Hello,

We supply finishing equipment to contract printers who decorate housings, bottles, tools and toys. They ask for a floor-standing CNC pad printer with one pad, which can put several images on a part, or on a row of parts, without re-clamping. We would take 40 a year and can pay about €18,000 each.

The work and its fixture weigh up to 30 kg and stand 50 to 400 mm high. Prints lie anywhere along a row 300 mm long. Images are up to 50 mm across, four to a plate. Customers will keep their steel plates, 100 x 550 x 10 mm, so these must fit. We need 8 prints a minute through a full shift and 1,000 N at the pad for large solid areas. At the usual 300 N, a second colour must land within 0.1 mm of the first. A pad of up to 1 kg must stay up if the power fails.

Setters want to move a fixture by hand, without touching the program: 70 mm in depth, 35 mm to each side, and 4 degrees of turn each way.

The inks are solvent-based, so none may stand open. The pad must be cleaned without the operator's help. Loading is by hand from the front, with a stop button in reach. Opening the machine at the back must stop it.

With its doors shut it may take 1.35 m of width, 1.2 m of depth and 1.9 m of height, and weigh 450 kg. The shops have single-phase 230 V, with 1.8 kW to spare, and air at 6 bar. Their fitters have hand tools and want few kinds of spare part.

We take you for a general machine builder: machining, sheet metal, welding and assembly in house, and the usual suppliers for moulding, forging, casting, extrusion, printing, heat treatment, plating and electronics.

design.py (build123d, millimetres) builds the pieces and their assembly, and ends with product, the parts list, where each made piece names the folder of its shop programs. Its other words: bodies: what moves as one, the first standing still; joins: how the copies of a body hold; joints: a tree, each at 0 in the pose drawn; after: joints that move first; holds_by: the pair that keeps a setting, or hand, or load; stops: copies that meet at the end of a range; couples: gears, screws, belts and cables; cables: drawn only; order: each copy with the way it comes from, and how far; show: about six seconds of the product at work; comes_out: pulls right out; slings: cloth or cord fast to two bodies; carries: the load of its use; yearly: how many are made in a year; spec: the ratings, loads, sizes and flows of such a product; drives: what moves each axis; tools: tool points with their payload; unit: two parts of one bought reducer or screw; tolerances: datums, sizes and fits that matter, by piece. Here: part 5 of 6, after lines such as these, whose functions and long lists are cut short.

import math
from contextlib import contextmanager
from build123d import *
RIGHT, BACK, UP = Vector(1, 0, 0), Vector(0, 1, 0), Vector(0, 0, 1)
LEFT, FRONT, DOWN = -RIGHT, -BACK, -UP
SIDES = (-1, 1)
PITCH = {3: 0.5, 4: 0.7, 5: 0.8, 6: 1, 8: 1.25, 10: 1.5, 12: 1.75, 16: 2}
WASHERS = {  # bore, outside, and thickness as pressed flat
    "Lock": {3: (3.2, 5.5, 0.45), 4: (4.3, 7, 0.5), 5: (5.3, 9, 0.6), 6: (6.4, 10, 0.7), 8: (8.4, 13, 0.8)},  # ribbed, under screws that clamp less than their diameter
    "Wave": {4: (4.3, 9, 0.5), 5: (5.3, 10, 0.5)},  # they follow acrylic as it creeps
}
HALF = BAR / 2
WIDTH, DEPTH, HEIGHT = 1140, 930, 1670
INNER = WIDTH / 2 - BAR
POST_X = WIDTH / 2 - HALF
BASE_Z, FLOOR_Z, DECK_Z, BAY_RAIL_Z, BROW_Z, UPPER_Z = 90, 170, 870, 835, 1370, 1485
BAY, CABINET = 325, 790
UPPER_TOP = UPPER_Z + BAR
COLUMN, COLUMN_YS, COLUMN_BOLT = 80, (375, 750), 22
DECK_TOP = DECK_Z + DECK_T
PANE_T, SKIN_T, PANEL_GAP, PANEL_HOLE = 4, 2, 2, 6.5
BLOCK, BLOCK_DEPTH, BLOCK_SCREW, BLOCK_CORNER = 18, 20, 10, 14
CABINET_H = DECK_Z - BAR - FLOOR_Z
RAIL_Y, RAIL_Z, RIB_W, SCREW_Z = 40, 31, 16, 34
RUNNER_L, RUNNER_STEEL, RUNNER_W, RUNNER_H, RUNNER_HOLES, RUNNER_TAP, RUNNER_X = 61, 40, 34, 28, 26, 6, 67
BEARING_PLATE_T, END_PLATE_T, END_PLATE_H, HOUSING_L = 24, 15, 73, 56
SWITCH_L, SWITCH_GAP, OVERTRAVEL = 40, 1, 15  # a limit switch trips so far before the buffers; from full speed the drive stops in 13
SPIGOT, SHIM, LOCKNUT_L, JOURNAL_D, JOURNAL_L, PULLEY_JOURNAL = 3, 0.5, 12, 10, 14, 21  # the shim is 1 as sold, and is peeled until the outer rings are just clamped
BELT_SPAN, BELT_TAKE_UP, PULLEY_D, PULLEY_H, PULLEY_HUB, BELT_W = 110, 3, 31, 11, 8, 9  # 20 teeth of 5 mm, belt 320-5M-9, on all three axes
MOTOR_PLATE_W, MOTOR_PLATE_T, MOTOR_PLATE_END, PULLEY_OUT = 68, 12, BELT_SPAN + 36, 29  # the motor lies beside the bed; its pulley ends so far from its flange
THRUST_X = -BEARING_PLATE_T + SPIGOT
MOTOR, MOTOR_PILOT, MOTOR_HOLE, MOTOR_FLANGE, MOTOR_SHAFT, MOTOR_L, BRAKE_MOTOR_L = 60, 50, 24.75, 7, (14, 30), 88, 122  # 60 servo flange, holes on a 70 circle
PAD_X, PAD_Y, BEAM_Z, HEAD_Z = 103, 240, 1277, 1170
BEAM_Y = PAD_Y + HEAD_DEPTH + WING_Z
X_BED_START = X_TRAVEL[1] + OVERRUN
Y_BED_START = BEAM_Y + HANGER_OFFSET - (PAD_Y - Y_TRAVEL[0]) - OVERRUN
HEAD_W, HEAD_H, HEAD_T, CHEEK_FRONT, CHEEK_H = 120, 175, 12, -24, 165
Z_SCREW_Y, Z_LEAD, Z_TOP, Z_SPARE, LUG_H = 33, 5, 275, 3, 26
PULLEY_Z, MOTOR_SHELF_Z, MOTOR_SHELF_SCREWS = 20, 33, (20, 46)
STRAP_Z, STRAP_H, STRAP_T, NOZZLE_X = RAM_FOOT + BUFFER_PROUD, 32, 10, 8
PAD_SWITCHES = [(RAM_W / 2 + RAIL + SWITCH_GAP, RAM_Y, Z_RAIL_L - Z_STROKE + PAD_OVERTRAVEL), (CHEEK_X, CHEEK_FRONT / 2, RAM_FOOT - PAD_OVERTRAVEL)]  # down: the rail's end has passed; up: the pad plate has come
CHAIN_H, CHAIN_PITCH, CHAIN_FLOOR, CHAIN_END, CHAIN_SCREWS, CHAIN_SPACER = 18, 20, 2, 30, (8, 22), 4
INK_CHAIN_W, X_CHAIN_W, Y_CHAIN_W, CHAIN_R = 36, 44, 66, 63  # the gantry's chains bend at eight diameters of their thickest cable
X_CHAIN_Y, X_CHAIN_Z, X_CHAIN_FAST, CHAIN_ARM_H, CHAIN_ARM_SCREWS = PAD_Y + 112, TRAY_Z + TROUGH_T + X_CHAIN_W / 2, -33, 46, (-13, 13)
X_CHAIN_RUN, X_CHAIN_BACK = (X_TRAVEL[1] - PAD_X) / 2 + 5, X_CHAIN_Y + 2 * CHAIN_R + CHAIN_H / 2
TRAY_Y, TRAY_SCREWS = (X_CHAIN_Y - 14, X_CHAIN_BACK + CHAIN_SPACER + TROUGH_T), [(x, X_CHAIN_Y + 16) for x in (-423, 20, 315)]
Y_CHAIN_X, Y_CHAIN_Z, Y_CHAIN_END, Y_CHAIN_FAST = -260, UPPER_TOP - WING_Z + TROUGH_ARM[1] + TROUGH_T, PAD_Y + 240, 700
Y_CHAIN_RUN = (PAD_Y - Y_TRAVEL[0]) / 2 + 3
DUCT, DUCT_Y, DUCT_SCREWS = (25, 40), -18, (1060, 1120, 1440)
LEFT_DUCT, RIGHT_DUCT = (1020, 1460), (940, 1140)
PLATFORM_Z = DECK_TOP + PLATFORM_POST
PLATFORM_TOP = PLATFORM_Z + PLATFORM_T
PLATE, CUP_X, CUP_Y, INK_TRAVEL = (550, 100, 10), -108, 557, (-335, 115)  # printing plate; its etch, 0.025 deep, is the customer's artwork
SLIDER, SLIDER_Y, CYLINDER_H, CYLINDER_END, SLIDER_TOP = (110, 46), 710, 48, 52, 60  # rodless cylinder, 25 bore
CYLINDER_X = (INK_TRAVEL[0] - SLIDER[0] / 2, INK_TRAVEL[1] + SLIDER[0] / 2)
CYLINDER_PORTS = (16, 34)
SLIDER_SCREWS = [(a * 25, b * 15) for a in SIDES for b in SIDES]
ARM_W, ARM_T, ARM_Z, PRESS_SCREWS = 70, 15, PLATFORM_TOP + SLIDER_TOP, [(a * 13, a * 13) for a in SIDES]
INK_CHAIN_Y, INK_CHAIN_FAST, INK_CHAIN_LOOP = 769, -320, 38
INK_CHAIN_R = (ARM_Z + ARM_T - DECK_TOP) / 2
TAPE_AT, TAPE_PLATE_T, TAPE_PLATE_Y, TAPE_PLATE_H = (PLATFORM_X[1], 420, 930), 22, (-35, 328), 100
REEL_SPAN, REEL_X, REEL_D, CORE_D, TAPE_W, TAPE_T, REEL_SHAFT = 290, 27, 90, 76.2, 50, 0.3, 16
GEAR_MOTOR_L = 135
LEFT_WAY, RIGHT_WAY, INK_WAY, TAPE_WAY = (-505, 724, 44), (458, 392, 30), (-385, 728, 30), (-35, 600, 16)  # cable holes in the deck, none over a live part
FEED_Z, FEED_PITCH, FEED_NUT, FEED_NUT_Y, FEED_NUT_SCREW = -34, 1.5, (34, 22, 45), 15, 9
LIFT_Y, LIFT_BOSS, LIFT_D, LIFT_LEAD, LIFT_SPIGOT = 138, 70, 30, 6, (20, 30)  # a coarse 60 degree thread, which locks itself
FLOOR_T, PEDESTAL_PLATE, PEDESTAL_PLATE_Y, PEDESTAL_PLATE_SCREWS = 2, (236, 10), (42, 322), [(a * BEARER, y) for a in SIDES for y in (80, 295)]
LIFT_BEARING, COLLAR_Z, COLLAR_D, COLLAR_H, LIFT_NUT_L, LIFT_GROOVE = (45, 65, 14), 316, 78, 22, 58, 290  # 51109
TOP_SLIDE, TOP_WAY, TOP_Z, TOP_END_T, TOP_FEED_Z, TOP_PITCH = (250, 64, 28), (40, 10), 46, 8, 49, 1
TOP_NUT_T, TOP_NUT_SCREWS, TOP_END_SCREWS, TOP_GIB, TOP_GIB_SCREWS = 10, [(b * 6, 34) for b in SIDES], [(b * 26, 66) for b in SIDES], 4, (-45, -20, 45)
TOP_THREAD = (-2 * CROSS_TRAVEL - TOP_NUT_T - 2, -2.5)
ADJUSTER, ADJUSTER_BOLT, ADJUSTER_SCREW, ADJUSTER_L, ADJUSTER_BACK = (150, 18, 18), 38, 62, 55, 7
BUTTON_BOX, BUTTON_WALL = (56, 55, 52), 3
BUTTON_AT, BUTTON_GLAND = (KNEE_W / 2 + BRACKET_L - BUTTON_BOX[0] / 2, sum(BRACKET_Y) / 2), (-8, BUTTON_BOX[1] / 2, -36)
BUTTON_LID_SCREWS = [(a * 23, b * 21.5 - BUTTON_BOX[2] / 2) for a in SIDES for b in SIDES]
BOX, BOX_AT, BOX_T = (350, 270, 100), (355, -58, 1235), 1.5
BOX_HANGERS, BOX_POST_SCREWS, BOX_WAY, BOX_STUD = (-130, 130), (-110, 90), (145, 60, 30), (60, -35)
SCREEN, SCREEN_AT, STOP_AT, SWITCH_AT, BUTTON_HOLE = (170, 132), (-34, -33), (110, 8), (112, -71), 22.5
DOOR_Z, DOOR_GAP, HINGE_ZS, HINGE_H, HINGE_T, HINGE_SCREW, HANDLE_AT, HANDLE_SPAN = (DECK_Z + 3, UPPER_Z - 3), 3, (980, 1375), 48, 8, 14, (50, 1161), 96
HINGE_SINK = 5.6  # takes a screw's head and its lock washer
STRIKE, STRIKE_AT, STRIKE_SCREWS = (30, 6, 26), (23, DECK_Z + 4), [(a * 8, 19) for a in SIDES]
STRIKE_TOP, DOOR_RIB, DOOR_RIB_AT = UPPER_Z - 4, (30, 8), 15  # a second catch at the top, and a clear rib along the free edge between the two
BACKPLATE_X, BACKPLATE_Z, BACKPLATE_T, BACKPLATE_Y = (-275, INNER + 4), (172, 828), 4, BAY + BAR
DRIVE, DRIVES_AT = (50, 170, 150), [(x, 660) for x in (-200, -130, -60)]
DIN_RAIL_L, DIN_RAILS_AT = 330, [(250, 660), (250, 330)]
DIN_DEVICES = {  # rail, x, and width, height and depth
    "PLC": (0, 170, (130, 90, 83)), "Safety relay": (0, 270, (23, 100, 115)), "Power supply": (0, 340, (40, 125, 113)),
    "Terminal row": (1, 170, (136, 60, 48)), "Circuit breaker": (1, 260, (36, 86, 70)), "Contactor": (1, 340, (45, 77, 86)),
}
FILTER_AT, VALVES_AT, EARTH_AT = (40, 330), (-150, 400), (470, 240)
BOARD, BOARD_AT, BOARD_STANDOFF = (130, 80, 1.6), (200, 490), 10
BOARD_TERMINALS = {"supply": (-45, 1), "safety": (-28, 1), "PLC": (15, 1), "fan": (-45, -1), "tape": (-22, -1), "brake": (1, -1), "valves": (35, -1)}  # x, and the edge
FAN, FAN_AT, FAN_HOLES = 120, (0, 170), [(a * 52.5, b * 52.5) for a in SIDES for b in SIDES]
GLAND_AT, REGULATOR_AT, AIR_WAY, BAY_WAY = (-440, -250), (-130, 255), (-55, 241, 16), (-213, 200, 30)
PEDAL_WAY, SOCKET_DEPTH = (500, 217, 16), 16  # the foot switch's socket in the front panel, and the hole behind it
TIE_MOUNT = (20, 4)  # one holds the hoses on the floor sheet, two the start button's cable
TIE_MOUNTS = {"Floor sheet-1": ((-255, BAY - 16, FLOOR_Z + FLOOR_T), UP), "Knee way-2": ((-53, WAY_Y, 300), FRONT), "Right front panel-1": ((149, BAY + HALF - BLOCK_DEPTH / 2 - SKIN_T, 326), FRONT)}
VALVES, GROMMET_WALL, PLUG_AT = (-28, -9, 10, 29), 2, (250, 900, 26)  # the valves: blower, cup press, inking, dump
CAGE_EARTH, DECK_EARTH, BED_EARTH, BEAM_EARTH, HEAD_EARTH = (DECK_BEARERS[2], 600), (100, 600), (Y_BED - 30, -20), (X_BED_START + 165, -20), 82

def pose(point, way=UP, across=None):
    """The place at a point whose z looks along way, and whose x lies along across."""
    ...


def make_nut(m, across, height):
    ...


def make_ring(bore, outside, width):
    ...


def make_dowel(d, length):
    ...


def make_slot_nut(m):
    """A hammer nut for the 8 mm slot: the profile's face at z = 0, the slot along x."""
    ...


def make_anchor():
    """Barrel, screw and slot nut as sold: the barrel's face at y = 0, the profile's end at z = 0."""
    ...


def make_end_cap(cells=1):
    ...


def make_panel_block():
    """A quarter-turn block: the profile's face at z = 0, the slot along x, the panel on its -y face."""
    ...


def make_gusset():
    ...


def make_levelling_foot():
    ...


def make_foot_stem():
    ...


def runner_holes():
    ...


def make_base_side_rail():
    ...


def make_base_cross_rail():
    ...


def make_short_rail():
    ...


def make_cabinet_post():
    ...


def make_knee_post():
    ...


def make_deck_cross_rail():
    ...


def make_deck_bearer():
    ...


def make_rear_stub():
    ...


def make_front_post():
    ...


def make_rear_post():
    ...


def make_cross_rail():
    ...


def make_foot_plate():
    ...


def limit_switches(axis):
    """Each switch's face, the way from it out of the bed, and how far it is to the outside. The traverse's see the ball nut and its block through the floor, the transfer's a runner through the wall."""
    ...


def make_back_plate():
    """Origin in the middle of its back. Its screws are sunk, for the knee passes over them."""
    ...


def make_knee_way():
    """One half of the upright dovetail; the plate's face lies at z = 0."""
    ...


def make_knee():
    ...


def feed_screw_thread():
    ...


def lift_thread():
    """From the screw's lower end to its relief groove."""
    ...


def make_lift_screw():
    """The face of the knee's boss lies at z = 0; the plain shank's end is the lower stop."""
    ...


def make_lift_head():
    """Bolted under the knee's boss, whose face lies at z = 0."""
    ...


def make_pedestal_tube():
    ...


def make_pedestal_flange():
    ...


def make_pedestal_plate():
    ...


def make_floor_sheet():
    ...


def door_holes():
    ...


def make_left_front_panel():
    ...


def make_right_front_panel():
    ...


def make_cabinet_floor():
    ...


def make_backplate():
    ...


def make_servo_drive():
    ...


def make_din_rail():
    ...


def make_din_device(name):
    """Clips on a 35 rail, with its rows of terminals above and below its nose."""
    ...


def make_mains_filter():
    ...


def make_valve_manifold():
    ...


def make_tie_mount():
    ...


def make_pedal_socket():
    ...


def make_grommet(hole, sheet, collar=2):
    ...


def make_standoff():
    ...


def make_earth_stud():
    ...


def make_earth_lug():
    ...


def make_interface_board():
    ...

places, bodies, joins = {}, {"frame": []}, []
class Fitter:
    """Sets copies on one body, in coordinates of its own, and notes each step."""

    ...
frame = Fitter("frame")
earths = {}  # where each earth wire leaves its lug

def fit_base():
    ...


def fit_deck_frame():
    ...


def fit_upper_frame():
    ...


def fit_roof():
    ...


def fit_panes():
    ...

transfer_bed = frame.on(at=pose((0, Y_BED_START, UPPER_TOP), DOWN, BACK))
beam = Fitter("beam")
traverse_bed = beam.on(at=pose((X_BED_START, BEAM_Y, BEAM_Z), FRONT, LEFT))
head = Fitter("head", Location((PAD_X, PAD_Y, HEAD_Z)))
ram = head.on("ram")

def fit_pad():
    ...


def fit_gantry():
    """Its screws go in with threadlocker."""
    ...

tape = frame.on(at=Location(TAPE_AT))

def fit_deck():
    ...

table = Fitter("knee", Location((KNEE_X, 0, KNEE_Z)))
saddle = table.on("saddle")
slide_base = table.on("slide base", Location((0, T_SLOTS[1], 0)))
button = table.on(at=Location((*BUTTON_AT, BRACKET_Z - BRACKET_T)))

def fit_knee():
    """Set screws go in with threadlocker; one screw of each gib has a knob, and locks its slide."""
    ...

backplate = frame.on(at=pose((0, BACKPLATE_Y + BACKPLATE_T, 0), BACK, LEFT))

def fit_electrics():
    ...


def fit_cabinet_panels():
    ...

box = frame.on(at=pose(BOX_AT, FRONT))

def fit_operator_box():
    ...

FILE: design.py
def fit_doors():
    doors, catches = {}, []
    for z, way in ((DECK_Z, UP), (UPPER_Z, DOWN)):
        spots = [(a * 30, DEPTH - HALF, z) for a in SIDES]
        frame.slot_nuts(5, spots, way, RIGHT)
        catches.append(frame.put("Door catch", pose((0, DEPTH - HALF, z), way, RIGHT * way.Z), BACK, 60))
        frame.screws("M5x12", [Vector(p) + way * 4 for p in spots], way, then=way * 20)
    for side, name in zip(SIDES, ("left door", "right door")):
        door, post = Fitter(name, Location((side * INNER, DEPTH, 0))), frame.on(at=Location((side * INNER, DEPTH, 0)))
        bolts = [(side * HALF, 0, z + a * HINGE_SCREW) for z in HINGE_ZS for a in SIDES]
        post.slot_nuts(5, bolts, BACK, UP)
        with door.group(name.capitalize(), BACK, 40):
            pane = door.put("Door", pose((0, -PANE_T if side > 0 else 0, 0), BACK * side, LEFT * side))
            joins.append([door.put("Door rib", pose((side * (DOOR_RIB_AT - INNER) + DOOR_RIB[1] / 2, -PANE_T, 0), LEFT, FRONT), FRONT, 20), pane, "glue"])
            for z in HINGE_ZS:
                leaves = [post.copy("Hinge post leaf", pose((0, 0, z), BACK, RIGHT * side)), door.copy("Hinge door leaf", pose((0, 0, z), BACK, LEFT * side))]
                door.step(leaves, BACK, 20)
            door.put("Handle", pose((side * (HANDLE_AT[0] - INNER), 0, HANDLE_AT[1]), BACK), BACK, 20)
            door.several("Washer M5", [pose((-side * x, -PANE_T, z), FRONT) for x, z in door_holes()], FRONT, 12)
            door.screws("M5x12", [(-side * x, -PANE_T - 1, z) for x, z in door_holes()], FRONT, "Button")
            strikes = []
            for z, way in ((STRIKE_AT[1], UP), (STRIKE_TOP, DOWN)):
                spot = door.on(at=pose((side * (STRIKE_AT[0] - INNER), 0, z), way, RIGHT * way.Z))
                strikes.append(spot.put("Door strike", FRONT * PANE_T, FRONT, 20))
                spot.screws("M4x10", [(x, 0, z) for x, z in STRIKE_SCREWS], BACK, "Button", washer="Wave")
        post.screws("M5x12", [Vector(p) + BACK * (HINGE_T - HINGE_SINK) for p in bolts], BACK, washer="Lock")
        doors[name] = {"side": side, "shut": [strikes[0], catches[0]], "open": leaves[::-1]}
    return doors


fit_base()
fit_electrics()
fit_deck_frame()
knee_parts = fit_knee()
deck_parts = fit_deck()
fit_upper_frame()
axes = fit_gantry()
fit_roof()
fit_cabinet_panels()
fit_operator_box()
fit_pad()
joins.extend([frame.put("Tie mount", pose(point, way, RIGHT), way, 12), holder, "glue"] for holder, (point, way) in TIE_MOUNTS.items())
fit_panes()
doors = fit_doors()
frame.put("Mains plug", pose(PLUG_AT, LEFT), BACK, 60)


# ---------------------------------------------------------------- cables and hoses

PANEL_Y = BACKPLATE_Y + BACKPLATE_T
GREY, EARTH = "grey plastic", "#9bb832 plastic"


def cable(d, *legs, finish="black rubber"):
    """A leg is a body and the corners on it; a corner bends at four diameters, or at the radius that follows its coordinates."""
    corners = [(body, Vector(*p[:3]), p[3] if len(p) > 3 else 4 * d) for body, *points in legs for p in map(tuple, points)]
    runs = [b[1] - a[1] for a, b in zip(corners, corners[1:])]
    marks = [(*corners[0][:2], runs[0])]
    for k, ((body, point, radius), before, after) in enumerate(zip(corners[1:], runs, runs[1:])):
        room = min(before.length * (0.49 if k else 0.95), after.length * (0.49 if k < len(runs) - 2 else 0.95))
        setback = min(max(radius * math.tan(math.radians(before.get_angle(after)) / 2), 2), room)
        marks += [(body, point - before.normalized() * setback, before), (body, point + after.normalized() * setback, after)]
    marks.append((*corners[-1][:2], runs[-1]))
    return {"d": d, "finish": finish, "through": [[body, [round(v, 2) for v in point], [round(v, 3) for v in way.normalized()]] for body, point, way in marks]}


def lead(x, z, out, to=575):
    """From a terminal that stands so far out from the backplate, back into the cabinet's free room."""
    return [(x, PANEL_Y + out, z), (x, to, z)]


def terminal(name, way, row, to=575):
    rail, x, (wide, high, deep) = DIN_DEVICES[name]
    return lead(x + (way - (wide // 8 - 1) / 2) * 8, DIN_RAILS_AT[rail][1] + row * (high / 2 - 8), deep - 14, to)


def socket(drive, z, to=575):
    """A drive's plugs: mains, earth and safe torque off at 55; bus, encoder and limits at 5; motor at -50."""
    return lead(DRIVES_AT[drive][0] + 5, DRIVES_AT[drive][1] + z, DRIVE[2] + 14, to)


def board_terminal(name):
    x, row = BOARD_TERMINALS[name]
    z = BOARD_AT[1] + row * (BOARD[1] / 2 - 4)
    return [(BOARD_AT[0] - x, PANEL_Y + 17, z), (BOARD_AT[0] - x, PANEL_Y + 17, z + row * 30), (BOARD_AT[0] - x, 500, z + row * 30)]


LINES = {  # what goes up to the gantry: its diameter, and its place in the bundle
    "transfer power": (7.5, -12, -5), "transfer encoder": (6, -12, 2.5), "front limit": (3, -12, 8), "rear limit": (3, 13, 1.5), "bed earth": (3, 12, 8), "door sensor": (3, 8, 8),
    "traverse power": (7.5, -4, -5), "traverse encoder": (6, -5.5, 2.5), "right limit": (3, -8, 8), "left limit": (3, -4, 8), "beam earth": (3, 0, 8),
    "head earth": (3, 4, 8), "air": (6, 4, -5), "down limit": (3, 6, 1.5), "up limit": (3, 9.5, 1.5), "pad encoder": (6, 1, 2.5), "pad power": (8, 12, -5),
}
BEAM_LINES, HEAD_LINES = list(LINES)[6:], list(LINES)[11:]


def lane(name, names, wide):
    """Across a chain, whose lines lie side by side in one layer."""
    sizes, k = [LINES[n][0] for n in names], names.index(name)
    return (wide - 6 - sum(sizes)) / (len(names) + 1) * (k + 1) + sum(sizes[:k]) + sizes[k] / 2 - (wide - 6) / 2


def riser(name):
    """From the cabinet through the deck and up the left duct."""
    _, u, v = LINES[name]
    x, y = DUCT[0] / 2 + 1 - INNER + v, COLUMN_YS[1] + DUCT_Y + u
    return [(LEFT_WAY[0] + v, LEFT_WAY[1] + u, 780 - u), (LEFT_WAY[0] + v, LEFT_WAY[1] + u, 935), (x, y, 990), (x, y, UPPER_Z + 17 - u)]


def along_rail(name, y):
    """On beside the upper side rail."""
    x, _, z = riser(name)[-1]
    return riser(name) + [(x, y, z)]


def to_beam(name, level):
    """Up behind the rear cross bar, through the roof chain, and down behind the beam's tray."""
    (_, u, v), r = LINES[name], CHAIN_R
    x, low, loop = Y_CHAIN_X + lane(name, BEAM_LINES, Y_CHAIN_W), Y_CHAIN_Z + CHAIN_H / 2, Y_CHAIN_END - Y_CHAIN_RUN - r
    fixed, high, drop = along_rail(name, 835 + u), low + 2 * r, Y_CHAIN_END + 58
    fixed += [(*fixed[-1][:2], high + 2 - v), (x, 835 + u, high + 2 - v), (x, Y_CHAIN_FAST + 60, high), (x, loop, high, r)]
    return fixed, [(x, loop, low, r), (x, drop, low), (x, drop, level)]


def to_head(name, x, y):
    """On under the tray and through the beam's chain; then forward over the tray's wall, to x and y on the head."""
    z, r = X_CHAIN_Z + lane(name, HEAD_LINES, X_CHAIN_W), CHAIN_R
    (fixed, carried), behind, loop = to_beam(name, z - 60), TRAY_Y[1] + 10, X_CHAIN_FAST - X_CHAIN_RUN - r
    carried += [(-150, behind, z - 60), (40, behind, z - 60), (40, X_CHAIN_Y + 2 * r, z), (loop, X_CHAIN_Y + 2 * r, z, r)]
    return fixed, carried, [(loop, X_CHAIN_Y, z, r), (PAD_X + 25, X_CHAIN_Y, z), (PAD_X + x, X_CHAIN_Y, z + 10), (PAD_X + x, PAD_Y + y, z + 10)]


def head_cable(name, start, over, *end, finish="black rubber"):
    fixed, carried, riding = to_head(name, *over)
    return cable(LINES[name][0], ["frame", *start, *fixed], ["beam", *carried], ["head", *riding, *(head.point(*p) for p in end)], finish=finish)


def beam_cable(name, start, level, *end, finish="black rubber"):
    fixed, carried = to_beam(name, level)
    return cable(LINES[name][0], ["frame", *start, *fixed], ["beam", *carried, *end], finish=finish)


def to_box(u, v):
    """Through the deck, up the right duct and forward into the operator box."""
    x, y, hole = INNER - DUCT[0] / 2 - 1 + u, COLUMN_YS[0] + DUCT_Y + v, box.point(BOX_WAY[0] + u, v - BOX_WAY[1], -BOX[2])
    return [(RIGHT_WAY[0] + u, 500, 790 + v), (RIGHT_WAY[0] + u, RIGHT_WAY[1] + v, 790 + v), (RIGHT_WAY[0] + u, RIGHT_WAY[1] + v, DECK_TOP + 28), (x, y, RIGHT_DUCT[0] - 10), (x, y, hole[2]), (hole[0], 150, hole[2]), (hole[0], hole[1] - 16, hole[2])]


def mains_cables():
    gland, switch = (-GLAND_AT[0], CABINET, FLOOR_Z + CABINET_H / 2 + GLAND_AT[1]), box.point(*SWITCH_AT, -55)
    wire = lambda start, end: cable(4, ["frame", *start, *end[::-1]], finish=GREY)
    return [
        cable(10, ["frame", *terminal("Terminal row", 0, -1), (gland[0], 660, gland[2]), (gland[0], PLUG_AT[1], gland[2]), (gland[0], *PLUG_AT[1:]), PLUG_AT]),
        cable(8, ["frame", *terminal("Terminal row", 0, 1), *to_box(-5, -5), (switch[0] + 4, switch[1], switch[2] + 4)]),
        cable(8, ["frame", *terminal("Circuit breaker", 1, 1), *to_box(5, -5), (switch[0] + 8, switch[1], switch[2] + 4)]),
        wire(terminal("Circuit breaker", 1, -1, 480), lead(FILTER_AT[0], FILTER_AT[1] - 32, 40, 480)),
        wire(lead(FILTER_AT[0], FILTER_AT[1] + 32, 40, 480), terminal("Contactor", 1, 1, 480)),
        wire(lead(FILTER_AT[0] + 12, FILTER_AT[1] + 32, 40, 510), terminal("Power supply", 2, -1, 510)),
        *(cable(6, ["frame", *terminal("Contactor", k + 1, -1, 590 + 8 * k), *socket(k, 55, 590 + 8 * k)[::-1]], finish=GREY) for k in range(3)),
    ]


def gantry_cables():
    side, cables = MOTOR / 2 + 11, []
    for k, (kind, z, plug) in enumerate((("encoder", 5, MOTOR_L - 13), ("power", -50, MOTOR_L - 42))):
        name, y, level, over = f"transfer {kind}", Y_BED_START - BEARING_PLATE_T + plug, UPPER_TOP - SCREW_Z, UPPER_TOP + 20
        front, x = Y_BED_START - 45 + 10 * k, BELT_SPAN + side + 45 - 12 * k
        cables.append(cable(LINES[name][0], ["frame", *socket(0, z), *along_rail(name, front), (-400, front, riser(name)[-1][2]), (-200, front, over), (x, front, over), (x, front, level), (x, y, level), (BELT_SPAN + side, y, level)]))
        x, y, level = X_BED_START + BEARING_PLATE_T - plug, BEAM_Y - SCREW_Z + BELT_SPAN, BEAM_Z + 68 + 10 * k
        cables.append(beam_cable(f"traverse {kind}", socket(1, z), level, (-150, TRAY_Y[1] + 20, level), (200, TRAY_Y[1] + 20, level), (300, y, level), (x, y, level), (x, y, BEAM_Z + side)))
        x, level = BELT_SPAN + side + 20 + 10 * k, MOTOR_SHELF_Z + MOTOR_PLATE_T + plug + BRAKE_MOTOR_L - MOTOR_L
        cables.append(head_cable(f"pad {kind}", socket(2, z), (x, Z_SCREW_Y), (x, Z_SCREW_Y, level), (BELT_SPAN + side, Z_SCREW_Y, level)))
    inputs, tails = (-8, 18), lambda axis, bed: [bed.point(Vector(face) + way * SWITCH_L) for face, way, _ in limit_switches(axis)]
    for name, z, tail in zip(("front limit", "rear limit"), inputs, tails("transfer", transfer_bed)):
        cables.append(cable(3, ["frame", *socket(0, z), *along_rail(name, tail[1]), (-160, tail[1], UPPER_Z + 15), (-130, *tail[1:]), tail]))
    for name, z, (x, y, level) in zip(("right limit", "left limit"), inputs, tails("traverse", traverse_bed)):
        lane_x = to_beam(name, level)[1][-1][0]
        cables.append(beam_cable(name, socket(1, z), level, (lane_x, y + 25, level), (x, y + 25, level), (x, y, level)))
    for name, z, (x, y, level) in zip(("down limit", "up limit"), inputs, PAD_SWITCHES):
        cables.append(head_cable(name, socket(2, z), (x + SWITCH_L + 18, y), (x + SWITCH_L + 18, y, level), (x + SWITCH_L, y, level)))
    return cables


def earth_wires():
    """The cord's earth core, each 230 V unit, and the metal that carries or encloses one has its own clamp in the terminal row; the motors are earthed from their drives, in their power cables."""
    ways = iter([terminal("Terminal row", way, row, 440 + 6 * way) for way in range(4, 17) for row in (-1, 1)])
    wire = lambda *points: cable(3, ["frame", *points], finish=EARTH)
    lug = lambda name: earths[name][::-1]
    wires = [wire(*next(ways), terminal("Terminal row", 0, -1, 520)[1])]
    units = [lead(FILTER_AT[0] - 14, FILTER_AT[1] - 32, 40, 470), terminal("Power supply", 4, -1, 500)] + [socket(k, 68, 620 + 5 * k) for k in range(3)]
    wires += [wire(*next(ways), *unit[::-1]) for unit in units]
    wires += [wire(*next(ways), *lug(name)) for name in ("backplate", "Left side panel", "Right side panel", "Rear panel", "Cabinet floor")]
    wires.append(wire(*next(ways), (PEDAL_WAY[0], 450, PEDAL_WAY[1] + 4.2), (PEDAL_WAY[0], BAY + 32, PEDAL_WAY[1] + 4.2), *lug("Right front panel")))
    wires.append(wire(*next(ways), (-402, 506, 300), *lug("Left front panel")))
    wires += [wire(*next(ways), *lug(name)) for name in ("cage", "deck")]
    wires += [wire(*next(ways), *to_box(0, 10), *lug("box")), wire(*earths["box"], *lug("box lid"))]
    x, y, z = lug("bed")[0]
    wires.append(wire(*next(ways), *along_rail("bed earth", y), (-150, y, UPPER_Z + 15), (-100, y, z + 4), *lug("bed")))
    x, y, z = lug("beam")[0]
    wires.append(beam_cable("beam earth", next(ways), z + 6, (x, y + 25, z + 6), *lug("beam"), finish=EARTH))
    fixed, carried, riding = to_head("head earth", 60, HEAD_EARTH)
    return wires + [cable(3, ["frame", *next(ways), *fixed], ["beam", *carried], ["head", *riding, (PAD_X + 60, *lug("head")[0][1:]), *lug("head")], finish=EARTH)]


def up_ink_way(u, v):
    return [(INK_WAY[0] + u, INK_WAY[1] + v, 790), (INK_WAY[0] + u, INK_WAY[1] + v, DECK_TOP + 40)]


def out_to_bay(u, v):
    return [(BAY_WAY[0] + u, 450, BAY_WAY[1] + v), (BAY_WAY[0] + u, BAY - 16, BAY_WAY[1] + v)]


def control_cables():
    wire = lambda start, end, d=3: cable(d, ["frame", *start, *end[::-1]], finish=GREY)
    screen, stop = box.point(SCREEN_AT[0] + 50, SCREEN_AT[1], -45), box.point(*STOP_AT, -39)
    valves, fan = (VALVES_AT[0], PANEL_Y + 52, VALVES_AT[1]), (POST_X + BLOCK_DEPTH / 2 - 25, (BAY + CABINET) / 2 - 45, FLOOR_Z + CABINET_H / 2 + FAN_AT[1] - 45)
    gland, encoder = Vector(button.point(BUTTON_GLAND)), tape.point(-HOUSING_L - GEAR_MOTOR_L - 26, 0, 0)
    groove, catch = PLATFORM_TOP + 21, (-45, DEPTH - HALF, DECK_Z + 9)
    _, low, high = (Vector(point) + way * (TIE_MOUNT[1] + 2.5) for point, way in TIE_MOUNTS.values())
    return [
        wire(terminal("Power supply", 0, 1, 500), terminal("Safety relay", 1, 1, 500)),
        wire(terminal("Power supply", 1, 1, 510), terminal("PLC", 15, 1, 510)),
        wire(terminal("Power supply", 2, 1, 520), board_terminal("supply"), 4),
        wire(terminal("Safety relay", 1, -1, 500), terminal("Contactor", 4, 1, 500)),
        wire(terminal("Safety relay", 0, -1, 510), board_terminal("safety")),
        wire(terminal("Safety relay", 1, -1, 490), [Vector(p) + RIGHT * 5 for p in board_terminal("safety")]),  # the delayed contact, for the brake
        wire(terminal("Safety relay", 0, -1, 520), terminal("PLC", 15, -1, 520)),
        *(wire(terminal("Safety relay", 1, -1, 610 + 5 * k), socket(k, 46, 610 + 5 * k)) for k in range(3)),
        wire(terminal("PLC", 8, -1, 500), board_terminal("PLC"), 5),
        wire(terminal("PLC", 0, -1), socket(2, 14), 4),
        *(wire(socket(k, 14, 560), socket(k + 1, -4, 560), 4) for k in range(2)),
        wire(terminal("PLC", 3, -1, 530), [(PEDAL_WAY[0], y, PEDAL_WAY[1]) for y in (BAY + HALF - BLOCK_DEPTH / 2 - SKIN_T + SOCKET_DEPTH, 530)], 5),
        wire(board_terminal("brake"), socket(2, -62, 560), 4),
        wire(board_terminal("valves"), [valves, (valves[0], 500, valves[2])], 5),
        *(cable(1.6, ["frame", *(Vector(p) + RIGHT * 2.5 * a for p in board_terminal("fan")), Vector(fan) + Vector(-40, 2.5 * a, 0), Vector(fan) + BACK * 2.5 * a], finish=colour)
          for a, colour in zip(SIDES, ("red plastic", "black plastic"))),
        *(cable(4, ["frame", *start, (TAPE_WAY[0] + v, TAPE_WAY[1], 740), (TAPE_WAY[0] + v, TAPE_WAY[1], encoder[2]), (TAPE_WAY[0] + v, encoder[1] + v, encoder[2]), Vector(encoder) + BACK * v])
          for v, start in ((-2.5, board_terminal("tape")), (2.5, terminal("PLC", 7, 1)))),
        cable(6, ["frame", *terminal("PLC", 14, 1), *to_box(-5, 5), (screen[0], 15, screen[2]), screen]),
        cable(4, ["frame", *terminal("Safety relay", 0, 1), *to_box(4, 5), (stop[0], 10, stop[2]), stop]),
        cable(5, ["frame", *terminal("PLC", 2, -1), (100, 575, 250), *out_to_bay(6, 4), (-185, 272, 200), (-89, 272, 205), (-110, 272, 260, 40), low + LEFT * 35, low + RIGHT * 105, high + LEFT * 50,
                  high + RIGHT * 55, (210, 310, 530, 50)],  # a bight beside the knee pays out its whole lift
              ["knee", (105, 130, 460, 50), (81, 100, gland.Z - 10, 40), gland + BACK * 60, gland + FRONT * 10]),
        *(cable(3, ["frame", *terminal("PLC", 5 + k, 1), *up_ink_way(6, 4 - 5 * k), (INK_WAY[0] + 6, 748, PLATFORM_Z - 15), (INK_WAY[0] + 6, 748, PLATFORM_TOP + 8), (INK_WAY[0] + 26, 741, groove - 4 * k),
                    (x - 22, 738, groove), (x - 12, SLIDER_Y + 25, groove)]) for k, x in enumerate(INK_TRAVEL)),
        cable(3, ["frame", *terminal("Safety relay", 0, 1, 590), *up_ink_way(-7, 4), (-410, CABINET, DECK_TOP + 6), (-410, *catch[1:]), catch]),
        cable(3, ["frame", *terminal("Safety relay", 0, 1, 600), *along_rail("door sensor", 860), (-480, 880, UPPER_Z - 4), (-440, catch[1], UPPER_Z - 4), (*catch[:2], UPPER_Z - 4)]),
    ]


def air_hoses():
    def port(valve, side):
        x, z = VALVES_AT[0] - VALVES[valve], VALVES_AT[1] + side * 30
        return [(x, PANEL_Y + 12, z), (x, PANEL_Y + 12, z + side * 45), (x, 450, z + side * 45)]

    y, z = (BAY + CABINET) / 2, FLOOR_Z + CABINET_H / 2 + AIR_WAY[1]
    x, inlet = -POST_X - BLOCK_DEPTH / 2 - SKIN_T - 36, (VALVES_AT[0] - 55, PANEL_Y + 12, VALVES_AT[1] + 18)
    hoses = [cable(8, ["frame", (x, y - REGULATOR_AT[0] - 36, z), (x, y - AIR_WAY[0], z), (-440, y - AIR_WAY[0], z), (-340, *inlet[1:]), inlet], finish="#4f8fd0 plastic")]
    for side, height in zip(SIDES, CYLINDER_PORTS):
        x, z = 14 - INNER + 4 * side, FLOOR_Z + FLOOR_T + TIE_MOUNT[1] + 6.5 - 3.2 * side
        hoses.append(cable(6, ["frame", *port(2, side), *out_to_bay(-3, -4 * side), (BAY_WAY[0] - 55, BAY - 16, z), (x, BAY - 16, z), (x, BAY - 16, 945), (-500, 450, 945), (-480, 650, PLATFORM_TOP + height + 8),
                               (-480, SLIDER_Y, PLATFORM_TOP + height), (CYLINDER_X[0] - CYLINDER_END, SLIDER_Y, PLATFORM_TOP + height)]))
    low, r, press = DECK_TOP + CHAIN_H / 2, INK_CHAIN_R, (CUP_X - 28, CUP_Y, ARM_Z + ARM_T + 18)
    hoses.append(cable(6, ["frame", *port(1, 1), *up_ink_way(-2, -5), (INK_WAY[0] - 2, INK_CHAIN_Y, low + 4), (INK_CHAIN_FAST - 30, INK_CHAIN_Y, low), (INK_CHAIN_LOOP + r, INK_CHAIN_Y, low, r)],
                       ["cup carriage", (INK_CHAIN_LOOP + r, INK_CHAIN_Y, low + 2 * r, r), (CUP_X - 115, INK_CHAIN_Y, low + 2 * r, 60), (CUP_X - 135, 660, ARM_Z + 5, 60), (CUP_X - 90, 540, ARM_Z - 25, 40), (CUP_X - 70, *press[1:]), press]))
    front, top = CHEEK_FRONT - STRAP_T - 6, STRAP_Z + STRAP_H / 2 + 14
    return hoses + [head_cable("air", port(0, 1), (72, front), (-62, front, 185), (-40, front, 150), (NOZZLE_X, front, 120, 50), (NOZZLE_X, front, top))]


PROFILE = {"material": "aluminium 6063-T6", "finish": "aluminium"}
ALUMINIUM = {"material": "aluminium 6061-T6", "finish": "aluminium"}
GREY_COVER = {"material": "aluminium 5052-H32", "finish": "#9a959a paint"}
CLEAR_PANE = {"material": "acrylic", "finish": "clear"}
STAINLESS = {"material": "stainless steel 304", "finish": "stainless steel"}
BLACK_STEEL = {"material": "mild steel S235", "finish": "blackened steel"}
GREY_STEEL = {"material": "mild steel S235", "finish": "#b4b5b7 paint"}
BLACK_SHEET = {"material": "steel DC01", "finish": "black paint"}
PRINTED = {"material": "PA12", "finish": "black plastic"}
IRON = {"material": "cast iron", "finish": "#6f7170 paint"}
KNEE_IRON = {"material": "cast iron", "finish": "#8b8d8b paint"}
DARK_IRON = {"material": "cast iron", "finish": "#4b4d50 paint"}
DARK_STEEL = {"material": "mild steel S235", "finish": "#4b4d50 paint"}
BRASS = {"material": "brass C360", "finish": "brass"}
BRONZE = {"material": "phosphor bronze", "finish": "bronze"}
TURNED_STEEL = {"material": "free-cutting steel 11SMnPb30", "finish": "blackened steel"}
BLUE_STEEL = {"material": "mild steel S235", "finish": "#5aa5dc paint"}
BLUE_ALUMINIUM = {"material": "aluminium 6061-T6", "finish": "#5aa5dc paint"}

ZINC_STEEL = {"material": "mild steel S235", "finish": "zinc steel"}
BOX_STEEL = {"material": "steel DC01", "finish": "#b9b8bb paint"}
PLATE_STEEL = {"material": "tool steel O1", "finish": "steel"}
WHITE_ACETAL = {"material": "acetal (POM)", "finish": "#e6e5d6 plastic"}
BLACK_ACETAL = {"material": "acetal (POM)", "finish": "black plastic"}
FELT = {"material": "felt", "finish": "felt"}
CIRCUIT = {"material": "FR4", "finish": "green plastic"}
SILICONE = {"material": "silicone", "finish": "#a8382e rubber"}


def thread(d, start, way, length, pitch=None, male=False):
    return {"male": male, "d": d, "pitch": pitch or PITCH[d], "from": list(start), "to": list(Vector(start) + way * length)}


def made(style, *names):
    return {name: {"folder": name.lower().replace(" ", "_"), **style} for name in names}


SCREW_STANDARDS = {"Cap": "ISO4762", "Button": "ISO7380", "Set": "ISO4026"}
PIECES = {
    **made(PROFILE, "Base cross rail", "Short rail", "Knee post", "Base side rail", "Cabinet post", "Front post", "Deck cross rail", "Deck bearer", "Rear stub", "Rear post", "Cross rail",
           "Platform post", "Upper side rail", "Transfer bed", "Traverse bed", "Top post", "Roof rail"),
    **made(BLACK_STEEL, "Foot plate", "Lift stop", "Top end", "Adjuster bar", "Retainer"),
    **made(STAINLESS, "Cabinet floor", "Left front panel", "Right front panel", "Floor sheet", "Deck", "Left side panel", "Right side panel", "Rear panel", "Runner shim", "Chain spacer"),
    **made(BLACK_SHEET, "Backplate", "Chain trough", "Roof trough"),
    **made(CIRCUIT, "Interface board"),
    **made(ZINC_STEEL, "Pedestal plate", "Spreader"),
    **made(BLUE_ALUMINIUM, "Lift head"),
    **made(BLUE_STEEL, "Pedestal flange", "Pedestal tube"),
    **made(DARK_STEEL, "Back plate"),
    **made(DARK_IRON, "Knee way", "Slide base", "Top slide"),
    **made(KNEE_IRON, "Knee"),
    **made(TURNED_STEEL, "Lift collar", "Reel shaft", "Pivot bush"),
    **made(IRON, "Saddle"),
    **made(BRASS, "Saddle gib", "Top gib", "Knee gib"),
    **made(BRONZE, "Feed bush"),
    **made(ALUMINIUM, "Feed knob", "Top knob", "Tape foot", "Coupling housing", "Platform", "Plate clamp", "Magnet holder", "Cup arm", "Anvil", "Column", "Nut block", "Carriage",
           "Bearing plate", "End plate", "Hanger plate", "Hanger rib", "Hanger top", "Head plate", "Left cheek", "Right cheek", "Motor shelf", "Bearing shelf", "Ram", "Stop dog", "Strap",
           "Pad clamp", "Pad plate", "Chain arm", "Pad base", "Motor plate", "Trough arm"),
    **made(GREY_STEEL, "Button bracket", "Cross bar"),
    **made(PLATE_STEEL, "Printing plate"),
    **made(WHITE_ACETAL, "Ink cup", "Cup lid", "Pin guide"),
    **made(BLACK_ACETAL, "Reel hub"),
    **made(FELT, "Drag washer"),
    **made(GREY_COVER, "Transfer cover", "Traverse cover"),
    **made(PRINTED, "Belt guard", "Belt cover"),
    **made(CLEAR_PANE, "Roof pane", "Upper pane", "Brow pane", "Upper side pane", "Side pane", "Corner pane", "Bay pane", "Door", "Door rib"),
    **made(BOX_STEEL, "Operator box", "Box lid"),
    **made(SILICONE, "Pad"),
    "Anchor": {"bought": "anchor connector, clamp for 40 profile with 8 slot", "finish": "zinc steel", "material": "steel", "grams": 38},
    "Slot nut M6": {"bought": "hammer nut M6 for 8 slot", "finish": "zinc steel", "material": "steel", "grams": 4, "threads": [thread(6, (0, 0, -0.6), DOWN, 7.1)]},
    "Foot stem": {"bought": "levelling foot M16 x 65", "finish": "zinc steel", "material": "steel", "grams": 140, "threads": [thread(16, (0, 0, 34), UP, 76, male=True)]},
    "Foot pad": {"bought": "levelling foot M16 x 65", "finish": "black rubber", "material": "rubber", "grams": 90},
    "Nut M16": {"bought": "ISO4032 M16"},
    "Panel block": {"bought": "quarter-turn panel clip for 8 slot, with M5 steel nut", "finish": "black plastic", "material": "PA6-GF30", "grams": 9, "threads": [thread(5, (0, -BLOCK_DEPTH / 2, BLOCK_SCREW), BACK, 14)]},
    "Earth stud": {"bought": "STUD M4x8"},
    "Toothed washer": {"bought": "toothed contact washer 4.3x10x0.5", "finish": "zinc steel", "material": "steel", "grams": 0.3},
    "Earth lug": {"bought": "ring terminal M4 for the earth wire", "finish": "brass", "material": "brass", "grams": 1},
    "Nut M4": {"bought": "ISO4032 M4"},
    "Grommet 30x40": {"bought": "open rubber grommet for a 30 hole in 4 sheet", "finish": "black rubber", "material": "rubber", "grams": 2},
    "Grommet 16x40": {"bought": "open rubber grommet for a 16 hole in 4 sheet", "finish": "black rubber", "material": "rubber", "grams": 1},
    "Servo drive": {"bought": "servo drive 400 W 230 V 2.8 A, 8.4 A peak, with limit inputs, quick stop and safe torque off", "finish": "dark grey plastic", "grams": 1100},
    "DIN rail": {"bought": "DIN rail 35x7.5", "finish": "zinc steel", "material": "steel", "grams": 115},
    "PLC": {"bought": "PLC 24 V 10 W, 16 inputs, 16 outputs and servo bus, with rail clip", "finish": "light grey plastic", "grams": 550},
    "Safety relay": {"bought": "safety relay 24 V, two channels, instant and 0.2 s delayed contacts, with rail clip", "finish": "yellow plastic", "grams": 200},
    "Power supply": {"bought": "power supply 230 V to 24 V 5 A 120 W, with rail clip", "finish": "aluminium", "grams": 600},
    "Terminal row": {"bought": "terminal blocks 4 mm2 32 A, row of 17, 13 of them earth, with rail clip", "finish": "grey plastic", "grams": 230},
    "Circuit breaker": {"bought": "circuit breaker 2 pole 230 V C10 with rail clip", "finish": "white plastic", "grams": 220},
    "Contactor": {"bought": "contactor 230 V 18 A, 24 V coil, with rail clip", "finish": "dark grey plastic", "grams": 350},
    "Mains filter": {"bought": "mains filter 230 V 10 A", "finish": "zinc steel", "grams": 320},
    "Valve manifold": {"bought": "manifold with four solenoid valves 24 V 1 W: blower, cup press with 2 bar regulator, 5/2 for inking, dump", "finish": "aluminium", "grams": 620},
    "Standoff": {"bought": "hex standoff M3x10, male and female", "finish": "brass", "material": "brass", "grams": 2, "threads": [thread(3, (0, 0, 0), DOWN, 5, male=True), thread(3, (0, 0, BOARD_STANDOFF), DOWN, 7)]},
    "Slot nut M4": {"bought": "hammer nut M4 for 8 slot", "finish": "zinc steel", "material": "steel", "grams": 4, "threads": [thread(4, (0, 0, -0.6), DOWN, 7.1)]},
    "Long end cap": {"bought": "end cap 40x80 with ribbed pins", "finish": "black plastic", "material": "PA6", "grams": 12},
    "End cap": {"bought": "end cap 40x40 with ribbed pin", "finish": "black plastic", "material": "PA6", "grams": 6},
    "Gusset": {"bought": "die-cast corner gusset 50x50x28", "finish": "dark grey paint", "material": "aluminium A380", "grams": 55},
    "Pedal socket": {"bought": "circular panel socket M20, 2 pole 24 V, for a foot switch", "finish": "chrome", "material": "zinc", "grams": 18, "threads": [thread(20, (0, 0, 0), DOWN, 10, 1.5, True)]},
    "Tie mount": {"bought": "self-adhesive cable tie mount 20x20", "finish": "#d8d4a0 plastic", "material": "PA6", "grams": 1},
    "Gland nut": {"bought": "locknut M20x1.5", "finish": "black plastic", "material": "PA6", "grams": 2, "threads": [thread(20, (0, 0, 0), UP, 5, 1.5)]},
    "Lift bearing lower race": {"bought": "thrust ball bearing 51109 45x65x14", "finish": "steel", "material": "steel", "grams": 75},
    "Lift bearing upper race": {"bought": "thrust ball bearing 51109 45x65x14", "finish": "steel", "material": "steel", "grams": 75},
    "Dowel": {"bought": "ISO2338 6x20"},
    "Lift screw": {"folder": "lift_screw", **TURNED_STEEL, "threads": [thread(LIFT_D, (0, 0, lift_thread()[0]), UP, lift_thread()[1] - lift_thread()[0], LIFT_LEAD, True)]},
    "Lift nut": {"folder": "lift_nut", **BRONZE, "threads": [thread(LIFT_D, (0, 0, 0), DOWN, LIFT_NUT_L, LIFT_LEAD)]},
    "Lift handle": {"bought": "ISO2338 8x80"},
    "Washer M6": {"bought": "ISO7089 M6"},
    "Washer M5": {"bought": "ISO7089 M5"},
    **{f"Wave washer M{m}": {"bought": f"DIN137 M{m}"} for m in WASHERS["Wave"]},
    **{f"Lock washer M{m}": {"bought": f"ribbed lock washer {bore:g}x{outside:g}x{thick:g}", "finish": "zinc steel", "material": "spring steel", "grams": round(0.006 * (outside ** 2 - bore ** 2) * thick, 2)}
       for m, (bore, outside, thick) in WASHERS["Lock"].items()},
    "Saddle lock screw": {"bought": "knob screw M6x80", "finish": "black plastic", "material": "steel", "grams": 30, "threads": [thread(6, (0, 0, -50), DOWN, 30, male=True)]},
    "Feed nut": {"folder": "feed_nut", **BRONZE, "threads": [thread(12, (0, -FEED_NUT[1] / 2, FEED_Z), BACK, FEED_NUT[1], FEED_PITCH)]},
    "Feed screw": {"folder": "feed_screw", **TURNED_STEEL, "threads": [thread(12, (0, 0, feed_screw_thread()[0]), UP, feed_screw_thread()[1] - feed_screw_thread()[0], FEED_PITCH, True)]},
    "T-nut": {"bought": "DIN 508 T-nut M8 for 10 slot", "finish": "blackened steel", "material": "steel", "grams": 12, "threads": [thread(8, (0, 0, 6), DOWN, 12)]},
    "Top nut": {"folder": "top_nut", **BRONZE, "threads": [thread(8, (0, 0, TOP_FEED_Z), RIGHT, TOP_NUT_T, TOP_PITCH)]},
    "Top lock screw": {"bought": "knurled thumb screw M4x20", "finish": "chrome", "material": "steel", "grams": 18, "threads": [thread(4, (0, 0, 0), DOWN, 20, male=True)]},
    "Top screw": {"folder": "top_screw", **TURNED_STEEL, "threads": [thread(8, (0, 0, TOP_THREAD[0]), UP, TOP_THREAD[1] - TOP_THREAD[0], TOP_PITCH, True)]},
    "Adjuster screw": {"bought": f"knurled thumb screw M6x{ADJUSTER_L}", "finish": "chrome", "material": "steel", "grams": 44, "threads": [thread(6, (0, 0, 0), DOWN, ADJUSTER_L, male=True)]},
    "Button box": {"bought": "push button enclosure, one 22 hole and one M12 entry", "finish": "#a09ea3 plastic", "material": "ABS", "grams": 50, "threads": [thread(12, BUTTON_GLAND, FRONT, BUTTON_WALL, 1.5), *(thread(3, (BUTTON_WALL - BUTTON_BOX[0] / 2, y, z), RIGHT, 10) for y, z in BUTTON_LID_SCREWS)]},
    "Start button": {"bought": "push button 22, green, 24 V", "finish": "#1f7a4d plastic", "grams": 35, "threads": [thread(22, (0, 0, 0), DOWN, 16, 1.5, True)]},
    "Button nut": {"bought": "locknut M22x1.5", "finish": "black plastic", "material": "PA6", "grams": 2, "threads": [thread(22, (0, 0, 0), UP, 5, 1.5)]},
    "Button gland": {"bought": "cable gland M12 with strain relief", "finish": "black plastic", "material": "PA6", "grams": 4, "threads": [thread(12, (0, 0, 0), DOWN, 8, 1.5, True)]},
    "Button lid": {"bought": "lid of the push button enclosure", "finish": "#77797e plastic", "material": "ABS", "grams": 10},
    "Knee lock screw": {"bought": "knob screw M6x80", "finish": "black plastic", "material": "steel", "grams": 30, "threads": [thread(6, (0, 0, -50), DOWN, 30, male=True)]},
    "Grommet 44x60": {"bought": "rubber sleeve grommet for a 44 hole in 6 sheet, collar 12 high", "finish": "black rubber", "material": "rubber NBR", "grams": 9},
    "Grommet 30x60": {"bought": "rubber sleeve grommet for a 30 hole in 6 sheet, collar 12 high", "finish": "black rubber", "material": "rubber NBR", "grams": 6},
    "Grommet 16x60": {"bought": "rubber sleeve grommet for a 16 hole in 6 sheet, collar 12 high", "finish": "black rubber", "material": "rubber NBR", "grams": 3},
    "Tape plate": {"folder": "tape_plate", **ALUMINIUM, "threads": [thread(8, (0, REEL_SPAN, 0), RIGHT, TAPE_PLATE_T)]},
    "Tape rod": {"bought": "ISO2338 8x80"},
    "Reel bearing outer ring": {"bought": "BEARING 6001"},
    "Reel bearing inner ring": {"bought": "BEARING 6001"},
    "Shim": {"bought": "laminated shim ring 22x28, sold 1 thick and peeled in steps of 0.05 to about 0.5", "finish": "steel", "material": "steel", "grams": 1},
    "Locknut": {"bought": "bearing locknut M12x1", "finish": "blackened steel", "material": "steel", "grams": 16, "threads": [thread(12, (0, 0, 0), UP, LOCKNUT_L, 1)]},
    "Coupling": {"bought": "jaw coupling 30 with clamp hubs, 10 and 14 bore", "finish": "aluminium", "material": "aluminium", "grams": 50},
    "Gear motor": {"bought": "planetary gear motor 24 V 10 W 50:1 with encoder", "finish": "#e8781e paint", "grams": 1500},
    "Gear motor shaft": {"bought": "planetary gear motor 24 V 10 W 50:1 with encoder", "finish": "steel", "material": "steel", "grams": 85},
    "Gear motor encoder": {"bought": "planetary gear motor 24 V 10 W 50:1 with encoder", "finish": "black plastic", "grams": 80},
    "Reel axle": {"folder": "reel_axle", **TURNED_STEEL, "threads": [thread(8, (0, 0, -16), UP, 13.5, male=True)]},
    "Ink cylinder": {"bought": "rodless air cylinder 25 bore 450 stroke with guide, cushions and flow controls", "finish": "aluminium", "material": "aluminium", "grams": 2500},
    "Ink slider": {"bought": "rodless air cylinder 25 bore 450 stroke with guide, cushions and flow controls", "finish": "aluminium", "material": "aluminium", "grams": 170, "threads": [thread(5, (x, y, SLIDER_TOP), DOWN, 10) for x, y in SLIDER_SCREWS]},
    "Reed switch": {"bought": "reed sensor 24 V with groove clamp", "finish": "black plastic", "grams": 2},
    "Magnet": {"bought": "MAGNET 10x15"},
    "O-ring": {"bought": "ORING 62x2", "material": "FEP-jacketed silicone rubber"},  # the jacket bears the ink's thinners
    "Doctor ring": {"bought": "ceramic doctor ring 70", "finish": "white ceramic", "grams": 38},
    "Lid O-ring": {"bought": "ORING 51x3", "material": "FEP-jacketed silicone rubber"},
    "Cup dowel": {"bought": "ISO2338 6x24"},
    "Press cylinder": {"bought": "compact air cylinder 20 bore 10 stroke, spring return", "finish": "#3a3638 paint", "material": "aluminium", "grams": 110},
    "Ink chain": {"bought": "drag chain 14x30 R85, 760 long, with strain-relief ends", "finish": "black plastic", "material": "PA6", "grams": 220},
    "Hub O-ring": {"bought": "ORING 69.5x3.5", "material": "rubber NBR"},
    "Tape roll": {"bought": "roll of cleaning tape 50 wide on a 3 inch core", "finish": "#a3ab86 plastic", "material": "PP", "grams": 85},
    "Knurled nut": {"bought": "knurled locking nut M8 with nylon insert", "finish": "black plastic", "material": "PA6", "grams": 14, "threads": [thread(8, (0, 0, 0), UP, 12)]},
    "Tape": {"bought": "cleaning tape 50 wide", "finish": "#e9e9dc plastic", "material": "PP", "grams": 4, "flexible": True},
    "Left duct": {"bought": "slotted wiring duct 25x40, 440 long", "finish": "dark grey plastic", "material": "PVC", "grams": 100},
    "Right duct": {"bought": "slotted wiring duct 25x40, 200 long", "finish": "dark grey plastic", "material": "PVC", "grams": 45},
    "Runner": {"bought": "profile rail guide size 15 with sealed runner blocks", "finish": "dark grey steel", "material": "steel", "grams": 180, "threads": [thread(4, (x, y, RUNNER_H), DOWN, RUNNER_TAP) for x, y in runner_holes()]},
    "Transfer rail": {"bought": "profile rail guide size 15 with sealed runner blocks", "finish": "steel", "material": "steel", "grams": 1070},
    "Transfer ball screw": {"bought": "ball screw 16x20 C7 with nut, transfer", "finish": "steel", "material": "steel", "grams": 1210, "threads": [thread(12, (0, 0, THRUST_X), DOWN, LOCKNUT_L, 1, True)]},
    "Transfer ball nut": {"bought": "ball screw 16x20 C7 with nut, transfer", "finish": "steel", "material": "steel", "grams": 190},
    "Floating bearing outer ring": {"bought": "BEARING 6000", "finish": "steel"},
    "Floating bearing inner ring": {"bought": "BEARING 6000", "finish": "steel"},
    "E-clip": {"bought": "DIN6799 7"},
    "Buffer": {"bought": "rubber buffer 12x9 with M5 stud", "finish": "black rubber", "grams": 4, "threads": [thread(5, (0, 0, 0), DOWN, 7, male=True)]},
    "End buffer": {"bought": "polyurethane buffer 16x15 with M5 stud", "finish": "black rubber", "material": "TPU", "grams": 6, "threads": [thread(5, (0, 0, 0), DOWN, 7, male=True)]},
    "Thrust bearing outer ring": {"bought": "angular-contact ball bearing 7001 12x28x8", "finish": "steel", "grams": 14},
    "Thrust bearing inner ring": {"bought": "angular-contact ball bearing 7001 12x28x8", "finish": "steel", "grams": 8},
    "Servo motor": {"bought": "AC servo motor 400 W 230 V 1.27 Nm 3000 rpm with 17-bit encoder", "finish": "black paint", "grams": 1100},
    "Servo shaft": {"bought": "AC servo motor 400 W 230 V 1.27 Nm 3000 rpm with 17-bit encoder", "finish": "steel", "material": "steel", "grams": 85},
    "Limit switch": {"bought": "inductive proximity sensor M12x1 24 V PNP, 4 mm range on all metals", "finish": "steel", "grams": 25, "threads": [thread(12, (0, 0, 0), DOWN, SWITCH_L - 5, 1, True)]},
    "Switch nut": {"bought": "ISO4035 M12x1"},
    "Traverse rail": {"bought": "profile rail guide size 15 with sealed runner blocks", "finish": "steel", "material": "steel", "grams": 1260},
    "Traverse ball screw": {"bought": "ball screw 16x20 C7 with nut, traverse", "finish": "steel", "material": "steel", "grams": 1400, "threads": [thread(12, (0, 0, THRUST_X), DOWN, LOCKNUT_L, 1, True)]},
    "Traverse ball nut": {"bought": "ball screw 16x20 C7 with nut, traverse", "finish": "steel", "material": "steel", "grams": 190},
    "Belt": {"bought": "timing belt 320-5M-9", "finish": "black rubber", "material": "rubber", "grams": 11},
    "Ram rail": {"bought": "profile rail guide size 15 with sealed runner blocks", "finish": "steel", "material": "steel", "grams": 390},
    "Pad ball screw": {"bought": "ball screw 16x5 C7 with nut", "finish": "steel", "material": "steel", "grams": 410, "threads": [thread(12, (0, 0, 0), DOWN, LOCKNUT_L + 1, 1, True)]},
    "Pad ball nut": {"bought": "ball screw 16x5 C7 with nut", "finish": "steel", "material": "steel", "grams": 190},
    "Screw pulley": {"bought": "timing pulley 20-5M, 12 bore, clamp hub", "finish": "aluminium", "material": "aluminium", "grams": 22},
    "Brake motor": {"bought": "AC servo motor 400 W 230 V 1.27 Nm 3000 rpm with 17-bit encoder and 24 V 7 W brake", "finish": "black paint", "grams": 1550},
    "Brake motor shaft": {"bought": "AC servo motor 400 W 230 V 1.27 Nm 3000 rpm with 17-bit encoder and 24 V 7 W brake", "finish": "steel", "material": "steel", "grams": 85},
    "Motor pulley": {"bought": "timing pulley 20-5M, 14 bore, clamp hub", "finish": "aluminium", "material": "aluminium", "grams": 28},
    "Module pulley": {"bought": "timing pulley 20-5M, 10 bore, clamp hub", "finish": "aluminium", "material": "aluminium", "grams": 28},
    "Stop pin": {"bought": "ISO2338 4x16"},
    "Nut M5": {"bought": "ISO4032 M5"},
    "Air nozzle": {"bought": "air blow nozzle elbow M5 for 6 tube", "finish": "brass", "material": "brass", "grams": 16, "threads": [thread(5, (0, 0, 0), DOWN, 7, male=True)]},
    "Traverse chain": {"bought": "drag chain 14x38 R63, 560 long, with strain-relief ends", "finish": "black plastic", "material": "PA6", "grams": 200},
    "Transfer chain": {"bought": "drag chain 14x60 R63, 560 long, with strain-relief ends", "finish": "black plastic", "material": "PA6", "grams": 260},
    "Nut M8": {"bought": "ISO4032 M8"},
    "Slot nut M5": {"bought": "hammer nut M5 for 8 slot", "finish": "zinc steel", "material": "steel", "grams": 4, "threads": [thread(5, (0, 0, -0.6), DOWN, 7.1)]},
    "Regulator": {"bought": "air filter-regulator G1/4 with gauge and bracket", "finish": "#c4c6c4 paint", "grams": 330, "threads": [thread(4, (a * 17, 0, 0), UP, 10) for a in SIDES]},
    "Regulator knob": {"bought": "air filter-regulator G1/4 with gauge and bracket", "finish": "black plastic", "grams": 30},
    "Regulator bowl": {"bought": "air filter-regulator G1/4 with gauge and bracket", "finish": "#c3c5b4 plastic", "grams": 60},
    "Grommet 16x20": {"bought": "open rubber grommet for a 16 hole in 2 sheet", "finish": "black rubber", "material": "rubber", "grams": 1},
    "Fan": {"bought": "fan 120x25 24 V 3 W", "finish": "black plastic", "grams": 160, "threads": [thread(4, (x, y, 0), DOWN, 12) for x, y in FAN_HOLES]},
    "Cable gland": {"bought": "cable gland M20 with strain relief", "finish": "black plastic", "material": "PA6", "grams": 10, "threads": [thread(20, (0, 0, 0), DOWN, 10, 1.5, True)]},
    "Touch panel": {"bought": "touch screen panel 5.7 inch 24 V 8 W with mounting clamp", "finish": "#9d99a4 plastic", "grams": 800},
    "Touch glass": {"bought": "touch screen panel 5.7 inch 24 V 8 W with mounting clamp", "finish": "#e4f4ff plastic", "material": "glass", "grams": 26},
    "Stop legend": {"bought": "emergency stop legend plate 60", "finish": "#d9c522 plastic", "material": "PVC", "grams": 3},
    "Stop button": {"bought": "emergency stop button 22, two normally closed contacts", "finish": "#d8323c plastic", "grams": 55, "threads": [thread(22, (0, 0, 0), DOWN, 16, 1.5, True)]},
    "Main switch": {"bought": "rotary main switch 2 pole 230 V 20 A", "finish": "#c9cbc6 plastic", "grams": 110, "threads": [thread(22, (0, 0, 0), DOWN, 16, 1.5, True)]},
    "Main switch knob": {"bought": "rotary main switch 2 pole 230 V 20 A", "finish": "black plastic", "grams": 40},
    "Clinch nut": {"bought": "CLINCH M3"},
    "Grommet 30x15": {"bought": "open rubber grommet for a 30 hole in 1.5 sheet", "finish": "black rubber", "material": "rubber", "grams": 2},
    "Pad thumb screw": {"bought": "knurled thumb screw M5x20", "finish": "black plastic", "material": "steel", "grams": 7, "threads": [thread(5, (0, 0, 0), DOWN, 20, male=True)]},
    "Door catch": {"bought": "double magnetic door catch, 15 N a door, with safety sensor 24 V", "finish": "black plastic", "grams": 60},
    "Hinge post leaf": {"bought": "die-cast door hinge 48 for 40 profile", "finish": "black paint", "material": "zinc", "grams": 70},
    "Hinge door leaf": {"bought": "die-cast door hinge 48 for 40 profile", "finish": "black paint", "material": "zinc", "grams": 70, "threads": [thread(5, (HALF, a * HINGE_SCREW, 0), UP, HINGE_T) for a in SIDES]},
    "Handle": {"bought": "bow handle 96", "finish": "aluminium", "material": "aluminium", "grams": 50, "threads": [thread(5, (0, a * HANDLE_SPAN / 2, 0), UP, 10) for a in SIDES]},
    "Door strike": {"bought": "steel strike plate with coded target", "finish": "zinc steel", "material": "steel", "grams": 34, "threads": [thread(4, (x, 0, z), FRONT, STRIKE[1]) for x, z in STRIKE_SCREWS]},
    "Mains plug": {"bought": "mains plug IEC 60309 2P+E 230 V 16 A with cord grip", "finish": "#2f5fb0 plastic", "grams": 110},
    **{name: {"bought": f"{SCREW_STANDARDS[name.split()[0]]} {name.split()[2]}"} for name in places if name.partition(" screw M")[0] in SCREW_STANDARDS},
}


def copies(name, piece):
    return [place * piece for place in places[name]]


if __name__ == "__main__":
    assembly = Compound(children=[
        *copies("Base cross rail", make_base_cross_rail()),  # Base cross rail
        *copies("Anchor", make_anchor()),  # Anchor
        *copies("Short rail", make_short_rail()),  # Short rail
        *copies("Knee post", make_knee_post()),  # Knee post
        *copies("Base side rail", make_base_side_rail()),  # Base side rail
        *copies("Slot nut M6", make_slot_nut(6)),  # Slot nut M6
        *copies("Foot plate", make_foot_plate()),  # Foot plate
        *copies("Foot stem", make_foot_stem()),  # Foot stem
        *copies("Foot pad", make_levelling_foot()),  # Foot pad
        *copies("Nut M16", make_nut(16, 24, 14.8)),  # Nut M16
        *copies("Panel block", make_panel_block()),  # Panel block
        *copies("Cabinet floor", make_cabinet_floor()),  # Cabinet floor
        *copies("Earth stud", make_earth_stud()),  # Earth stud
        *copies("Toothed washer", make_ring(4.3, 10, 0.5)),  # Toothed washer
        *copies("Earth lug", make_earth_lug()),  # Earth lug
        *copies("Nut M4", make_nut(4, 7, 3.2)),  # Nut M4
        *copies("Cabinet post", make_cabinet_post()),  # Cabinet post
        *copies("Backplate", make_backplate()),  # Backplate
        *copies("Grommet 30x40", make_grommet(30, BACKPLATE_T)),  # Grommet 30x40
        *copies("Grommet 16x40", make_grommet(16, BACKPLATE_T)),  # Grommet 16x40
        *copies("Servo drive", make_servo_drive()),  # Servo drive
        *copies("DIN rail", make_din_rail()),  # DIN rail
        *copies("PLC", make_din_device("PLC")),  # PLC
        *copies("Safety relay", make_din_device("Safety relay")),  # Safety relay
        *copies("Power supply", make_din_device("Power supply")),  # Power supply
        *copies("Terminal row", make_din_device("Terminal row")),  # Terminal row
        *copies("Circuit breaker", make_din_device("Circuit breaker")),  # Circuit breaker
        *copies("Contactor", make_din_device("Contactor")),  # Contactor
        *copies("Mains filter", make_mains_filter()),  # Mains filter
        *copies("Valve manifold", make_valve_manifold()),  # Valve manifold
        *copies("Standoff", make_standoff()),  # Standoff
        *copies("Interface board", make_interface_board()),  # Interface board
        *copies("Front post", make_front_post()),  # Front post
        *copies("Deck cross rail", make_deck_cross_rail()),  # Deck cross rail
        *copies("Deck bearer", make_deck_bearer()),  # Deck bearer
        *copies("Slot nut M4", make_slot_nut(4)),  # Slot nut M4
        *copies("Rear stub", make_rear_stub()),  # Rear stub
        *copies("Rear post", make_rear_post()),  # Rear post
        *copies("Cross rail", make_cross_rail()),  # Cross rail
        *copies("Long end cap", make_end_cap(2)),  # Long end cap
        *copies("End cap", make_end_cap()),  # End cap
        *copies("Left front panel", make_left_front_panel()),  # Left front panel
        *copies("Gusset", make_gusset()),  # Gusset
        *copies("Right front panel", make_right_front_panel()),  # Right front panel
        *copies("Pedal socket", make_pedal_socket()),  # Pedal socket
        *copies("Tie mount", make_tie_mount()),  # Tie mount
        *copies("Gland nut", make_nut(20, 26, 5)),  # Gland nut
        *copies("Floor sheet", make_floor_sheet()),  # Floor sheet
        *copies("Pedestal plate", make_pedestal_plate()),  # Pedestal plate
        *copies("Pedestal flange", make_pedestal_flange()),  # Pedestal flange
        *copies("Pedestal tube", make_pedestal_tube()),  # Pedestal tube
        *copies("Lift bearing lower race", make_ring(47, LIFT_BEARING[1], LIFT_BEARING[2] / 2)),  # Lift bearing lower race
        *copies("Lift bearing upper race", make_ring(LIFT_BEARING[0], 64, LIFT_BEARING[2] / 2)),  # Lift bearing upper race
        *copies("Back plate", make_back_plate()),  # Back plate
        *copies("Knee way", make_knee_way()),  # Knee way
        *copies("Dowel", make_dowel(6, 20)),  # Dowel
        *copies("Knee", make_knee()),  # Knee
        *copies("Lift head", make_lift_head()),  # Lift head
        *copies("Lift screw", make_lift_screw()),  # Lift screw
